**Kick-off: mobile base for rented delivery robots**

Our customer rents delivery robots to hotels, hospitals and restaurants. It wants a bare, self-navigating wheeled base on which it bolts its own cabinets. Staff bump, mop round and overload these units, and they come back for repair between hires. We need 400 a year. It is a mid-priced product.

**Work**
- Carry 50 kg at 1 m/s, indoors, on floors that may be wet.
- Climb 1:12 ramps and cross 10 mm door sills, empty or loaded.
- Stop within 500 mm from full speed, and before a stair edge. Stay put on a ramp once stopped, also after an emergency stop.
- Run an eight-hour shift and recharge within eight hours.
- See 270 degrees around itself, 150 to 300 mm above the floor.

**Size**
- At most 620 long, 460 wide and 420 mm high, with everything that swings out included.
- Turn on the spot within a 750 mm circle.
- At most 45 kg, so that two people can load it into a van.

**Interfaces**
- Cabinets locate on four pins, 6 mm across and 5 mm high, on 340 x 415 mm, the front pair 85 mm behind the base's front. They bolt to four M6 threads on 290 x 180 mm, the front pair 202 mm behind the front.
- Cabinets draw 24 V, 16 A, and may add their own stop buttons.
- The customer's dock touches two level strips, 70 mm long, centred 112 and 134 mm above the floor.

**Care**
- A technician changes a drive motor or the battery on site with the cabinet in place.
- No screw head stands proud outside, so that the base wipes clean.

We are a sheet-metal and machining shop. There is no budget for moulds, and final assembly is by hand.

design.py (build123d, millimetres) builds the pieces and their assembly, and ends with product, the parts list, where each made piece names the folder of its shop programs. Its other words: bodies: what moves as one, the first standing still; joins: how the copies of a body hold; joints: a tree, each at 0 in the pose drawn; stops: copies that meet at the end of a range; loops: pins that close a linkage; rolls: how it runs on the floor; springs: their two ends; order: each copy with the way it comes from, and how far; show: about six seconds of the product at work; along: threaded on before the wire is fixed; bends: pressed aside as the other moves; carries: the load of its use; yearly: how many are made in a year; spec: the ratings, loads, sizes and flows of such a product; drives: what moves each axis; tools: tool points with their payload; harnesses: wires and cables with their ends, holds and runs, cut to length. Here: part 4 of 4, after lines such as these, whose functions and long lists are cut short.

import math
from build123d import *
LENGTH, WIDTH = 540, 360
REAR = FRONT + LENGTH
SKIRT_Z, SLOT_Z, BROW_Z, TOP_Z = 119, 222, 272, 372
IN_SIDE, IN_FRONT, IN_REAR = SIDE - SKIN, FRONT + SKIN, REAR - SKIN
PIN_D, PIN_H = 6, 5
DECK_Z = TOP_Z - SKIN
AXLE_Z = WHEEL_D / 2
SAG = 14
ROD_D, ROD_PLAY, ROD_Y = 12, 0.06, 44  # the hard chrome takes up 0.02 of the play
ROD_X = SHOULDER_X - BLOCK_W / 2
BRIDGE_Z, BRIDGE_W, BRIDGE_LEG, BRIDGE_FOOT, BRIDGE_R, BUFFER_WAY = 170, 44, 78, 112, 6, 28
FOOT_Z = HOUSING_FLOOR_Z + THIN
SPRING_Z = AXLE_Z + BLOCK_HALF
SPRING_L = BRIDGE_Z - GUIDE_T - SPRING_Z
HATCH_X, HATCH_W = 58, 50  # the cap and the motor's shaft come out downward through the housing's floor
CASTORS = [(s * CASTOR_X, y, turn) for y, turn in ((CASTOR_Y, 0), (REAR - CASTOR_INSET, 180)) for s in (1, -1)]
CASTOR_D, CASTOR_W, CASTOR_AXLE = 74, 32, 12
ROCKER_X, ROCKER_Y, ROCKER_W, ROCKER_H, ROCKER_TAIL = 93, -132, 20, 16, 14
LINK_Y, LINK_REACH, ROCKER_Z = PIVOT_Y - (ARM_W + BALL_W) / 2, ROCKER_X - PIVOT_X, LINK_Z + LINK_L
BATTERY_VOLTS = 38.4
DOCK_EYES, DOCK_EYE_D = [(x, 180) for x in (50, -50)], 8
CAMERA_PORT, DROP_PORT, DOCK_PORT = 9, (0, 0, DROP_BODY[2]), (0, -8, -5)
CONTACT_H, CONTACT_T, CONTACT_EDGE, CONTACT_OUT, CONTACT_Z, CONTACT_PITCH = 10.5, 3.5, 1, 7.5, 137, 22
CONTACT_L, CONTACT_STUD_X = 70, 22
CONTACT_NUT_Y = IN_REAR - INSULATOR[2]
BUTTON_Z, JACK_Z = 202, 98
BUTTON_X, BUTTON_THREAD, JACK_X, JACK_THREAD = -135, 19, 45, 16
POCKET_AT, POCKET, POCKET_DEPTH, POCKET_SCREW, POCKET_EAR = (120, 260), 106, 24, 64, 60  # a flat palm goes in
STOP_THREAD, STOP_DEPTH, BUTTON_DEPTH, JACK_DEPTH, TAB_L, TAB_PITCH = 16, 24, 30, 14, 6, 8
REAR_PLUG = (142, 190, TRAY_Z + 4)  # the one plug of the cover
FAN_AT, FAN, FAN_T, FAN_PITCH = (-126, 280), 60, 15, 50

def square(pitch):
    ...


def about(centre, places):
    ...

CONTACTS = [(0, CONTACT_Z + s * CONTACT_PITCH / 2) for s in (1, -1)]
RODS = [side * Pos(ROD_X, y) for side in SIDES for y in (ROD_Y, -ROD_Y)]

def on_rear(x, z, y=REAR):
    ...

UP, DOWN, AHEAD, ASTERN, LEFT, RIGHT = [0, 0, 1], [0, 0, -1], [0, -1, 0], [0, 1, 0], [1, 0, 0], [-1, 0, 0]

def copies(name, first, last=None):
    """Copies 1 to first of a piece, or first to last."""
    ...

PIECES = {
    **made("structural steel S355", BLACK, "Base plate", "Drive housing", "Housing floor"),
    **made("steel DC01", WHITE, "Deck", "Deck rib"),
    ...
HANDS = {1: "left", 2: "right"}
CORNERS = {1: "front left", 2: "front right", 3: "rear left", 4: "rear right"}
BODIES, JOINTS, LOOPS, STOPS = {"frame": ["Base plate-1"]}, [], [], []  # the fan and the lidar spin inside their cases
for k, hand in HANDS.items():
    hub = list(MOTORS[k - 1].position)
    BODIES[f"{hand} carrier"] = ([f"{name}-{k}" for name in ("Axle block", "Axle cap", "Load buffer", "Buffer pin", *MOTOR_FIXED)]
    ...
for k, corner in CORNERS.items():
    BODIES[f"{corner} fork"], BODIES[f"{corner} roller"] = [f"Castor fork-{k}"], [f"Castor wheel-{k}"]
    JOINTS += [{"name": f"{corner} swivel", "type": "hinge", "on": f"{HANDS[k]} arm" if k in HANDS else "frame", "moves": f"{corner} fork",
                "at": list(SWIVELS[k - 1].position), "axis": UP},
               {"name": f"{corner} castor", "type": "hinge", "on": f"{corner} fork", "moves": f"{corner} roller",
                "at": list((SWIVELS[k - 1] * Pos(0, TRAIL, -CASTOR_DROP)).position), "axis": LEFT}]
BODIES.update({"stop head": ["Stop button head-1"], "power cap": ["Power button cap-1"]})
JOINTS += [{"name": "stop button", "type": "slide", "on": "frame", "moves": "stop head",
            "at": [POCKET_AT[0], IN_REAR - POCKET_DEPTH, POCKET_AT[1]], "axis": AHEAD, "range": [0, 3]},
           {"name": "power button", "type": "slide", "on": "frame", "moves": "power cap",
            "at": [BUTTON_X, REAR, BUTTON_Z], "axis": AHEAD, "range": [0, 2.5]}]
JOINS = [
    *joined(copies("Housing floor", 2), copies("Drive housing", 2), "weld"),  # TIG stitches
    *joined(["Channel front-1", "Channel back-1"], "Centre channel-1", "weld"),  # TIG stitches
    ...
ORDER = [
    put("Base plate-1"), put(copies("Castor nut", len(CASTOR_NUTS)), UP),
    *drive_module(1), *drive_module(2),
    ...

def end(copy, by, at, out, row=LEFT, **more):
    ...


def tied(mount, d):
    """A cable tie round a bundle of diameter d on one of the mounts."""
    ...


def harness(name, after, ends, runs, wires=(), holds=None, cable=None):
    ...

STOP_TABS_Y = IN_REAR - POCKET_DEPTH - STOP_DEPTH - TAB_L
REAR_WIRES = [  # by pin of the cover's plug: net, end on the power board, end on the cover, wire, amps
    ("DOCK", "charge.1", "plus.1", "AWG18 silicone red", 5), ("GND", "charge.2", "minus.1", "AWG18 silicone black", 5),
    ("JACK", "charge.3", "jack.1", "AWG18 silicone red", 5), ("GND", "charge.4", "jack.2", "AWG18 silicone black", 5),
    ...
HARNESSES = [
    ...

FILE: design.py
    harness("Rear panel", "Terminal nut-2",
            {"plug": end("Electronics tray-1", "Micro-Fit 2x9", REAR_PLUG, ASTERN, mates="Rear loom.plug"),
             **{name: end(f"Contact stud-{n}", "ring M3", (CONTACT_STUD_X, CONTACT_NUT_Y - 2.4, z), LEFT, AHEAD)
                for name, n, (_, z) in zip(("plus", "minus"), (1, 3), CONTACTS)},
             "jack": end("Charger socket-1", "solder", (JACK_X, REAR - JACK_DEPTH - 4, JACK_Z + 1.4), UP, pitch=TAB_PITCH),
             "stop": end("Stop button-1", "spade 2.8", (POCKET_AT[0], STOP_TABS_Y, POCKET_AT[1]), AHEAD,
                         pins={str(n): [x, STOP_TABS_Y, z] for n, (x, z) in enumerate(about(POCKET_AT, square(TAB_PITCH)), 1)}),
             "key": end("Power button-1", "spade 2.8", (BUTTON_X, REAR - BUTTON_DEPTH - TAB_L, BUTTON_Z), AHEAD, pitch=TAB_PITCH),
             **{hand: end(f"Dock receiver-{k}", "JST PH 3", (on_rear(*DOCK_EYES[k - 1], IN_REAR) * Pos(DOCK_PORT)).position, UP)
                for k, hand in HANDS.items()},
             "fan": end("Fan frame-1", "lead", (FAN_AT[0], IN_REAR - FAN_T / 2, FAN_AT[1] - FAN / 2), DOWN, pitch=1.5)},
            [["plug", 142, [152, 230, 230], [158, 240, 190], [148, 259, 172], "trunk"],
             ["trunk", 104, [76, 255, 160], "plus"], ["trunk", 116, [80, 254, 150], "minus"], ["trunk", 126, [74, 253, 146], "jack"],
             ["trunk", 50, "riser"],
             ["riser", 80, [102, 256, 196], [120, 243, 200], "pocket"], ["pocket", 110, [119, 224, 240], [118, 186, 242], "stop"],
             ["riser", 75, [64, 266, 201], [52, 268, 210], "left"], ["riser", 120, [62, 260, 200], "cross"],
             ["cross", 60, "right"], ["cross", 75, "corner"], ["corner", 60, "fan"],
             ["corner", 140, [-110, 258, 212], [-119, 234, 196], [-121, 204, 196], "key"]],
            [[net, f"plug.{pin}", fitting, wire, amps] for pin, (net, _, fitting, wire, amps) in enumerate(REAR_WIRES, 1)],
            {"trunk": tied("cover trunk", 7.8), "riser": tied("cover riser", 5.2), "cross": tied("cover cross", 3.6),
             "corner": tied("fan cover", 3), "pocket": tied("stop pocket", 3.4)}),
]



def underway(seconds, ahead, back=0, swing=0):
    pose = {"roll": ahead - back}
    lift = SAG - LINK_REACH * math.sin(math.radians(swing)) * ROCKER_Y / (LINK_Y - ROCKER_Y)  # the tyre falls as the castor rises
    for hand in HANDS.values():
        pose[f"{hand} suspension"], pose[f"{hand} castor arm"] = round(lift, 1), swing
    rolled = round(math.degrees((ahead + back) / (CASTOR_D / 2)))
    for corner, (_, _, drawn) in zip(CORNERS.values(), CASTORS):
        pose[f"{corner} swivel"] = drawn + (180 if back else 0)
        pose[f"{corner} castor"] = -rolled if drawn else rolled
    return {"move": pose, "seconds": seconds, "steady": True}


SHOW = [{"move": {f"{hand} suspension": SAG for hand in HANDS.values()}, "seconds": 0.6},
        underway(0.8, 150), underway(0.3, 260), underway(0.3, 340, swing=4.5), underway(0.3, 420), underway(0.3, 505, swing=-6.5),
        underway(0.3, 600), underway(0.8, 1000), underway(0.5, 1100), underway(0.9, 1100, back=150), underway(0.7, 1100, back=320),
        underway(0.8, 1100, back=360)]

product = {
    "name": "Delivery robot base",
    "yearly": 400,
    "pieces": PIECES,
    "bodies": BODIES,
    "joins": JOINS,
    "joints": JOINTS,
    "loops": LOOPS,
    "stops": STOPS,
    "springs": [{"copy": f"Spring-{n + 1}", "from": [f"{HANDS[n // 2 + 1]} carrier", list(at.position + (0, 0, SPRING_Z))],
                 "to": ["frame", list(at.position + (0, 0, SPRING_Z + SPRING_L))]} for n, at in enumerate(RODS)],
    "bends": [list(pressed) for pressed in zip(copies("Load buffer", 2), copies("Rocker", 2))],
    "drives": [{"joint": f"{hand} drive", "by": [f"Stator-{k}", f"Magnet ring-{k}"], "rated": 6, "peak": 18,
                "speed": round(math.degrees(1000 / AXLE_Z))} for k, hand in HANDS.items()],  # 1 m/s
    "rolls": {"along": AHEAD, "wheels": [[f"{hand} drive", f"Tyre-{k}"] for k, hand in HANDS.items()]},
    "tools": [{"on": "Deck-1", "at": [0, 30, TOP_Z], "payload_kg": 50}],
    "carries": [{"on": copies("Payload boss", 4), "newtons": 490}],
    "order": ORDER,
    "harnesses": HARNESSES,
    "show": SHOW,
    "spec": {"size": [LENGTH + CONTACT_OUT, WIDTH, TOP_Z + PIN_H], "volts": BATTERY_VOLTS,
             "loads": [{"on": "Bridge-1", "newtons": 1050, "way": UP, "at": [ROD_X, ROD_Y, BRIDGE_Z]},  # a sill, through the travel stop
                       {"on": "Rocker clevis-1", "newtons": 1600, "way": UP, "at": [ROCKER_X, ROCKER_Y, ROCKER_Z]},  # the buffer fully squeezed
                       {"on": "Pivot block-1", "newtons": 950, "way": ASTERN},  # a front castor meets a threshold
                       {"on": "Charging contact-1", "newtons": 420, "way": AHEAD},  # peak thrust against the dock
                       {"on": "Housing floor-1", "newtons": 630, "way": LEFT, "at": [ROD_X, HATCH_W / 2, FOOT_Z]},  # a side blow on the tyre
                       {"on": "Deck-1", "newtons": 490, "way": DOWN, "at": [0, 30, DECK_Z]},  # the payload set down in the middle
                       {"on": "Top pin-1", "newtons": 125, "way": AHEAD},  # half the payload at 0.5 g
                       {"on": "Payload socket-1", "newtons": 150, "way": DOWN},
                       {"on": "Stop button-1", "newtons": 200, "way": AHEAD}],
             "grams": 33000},
}
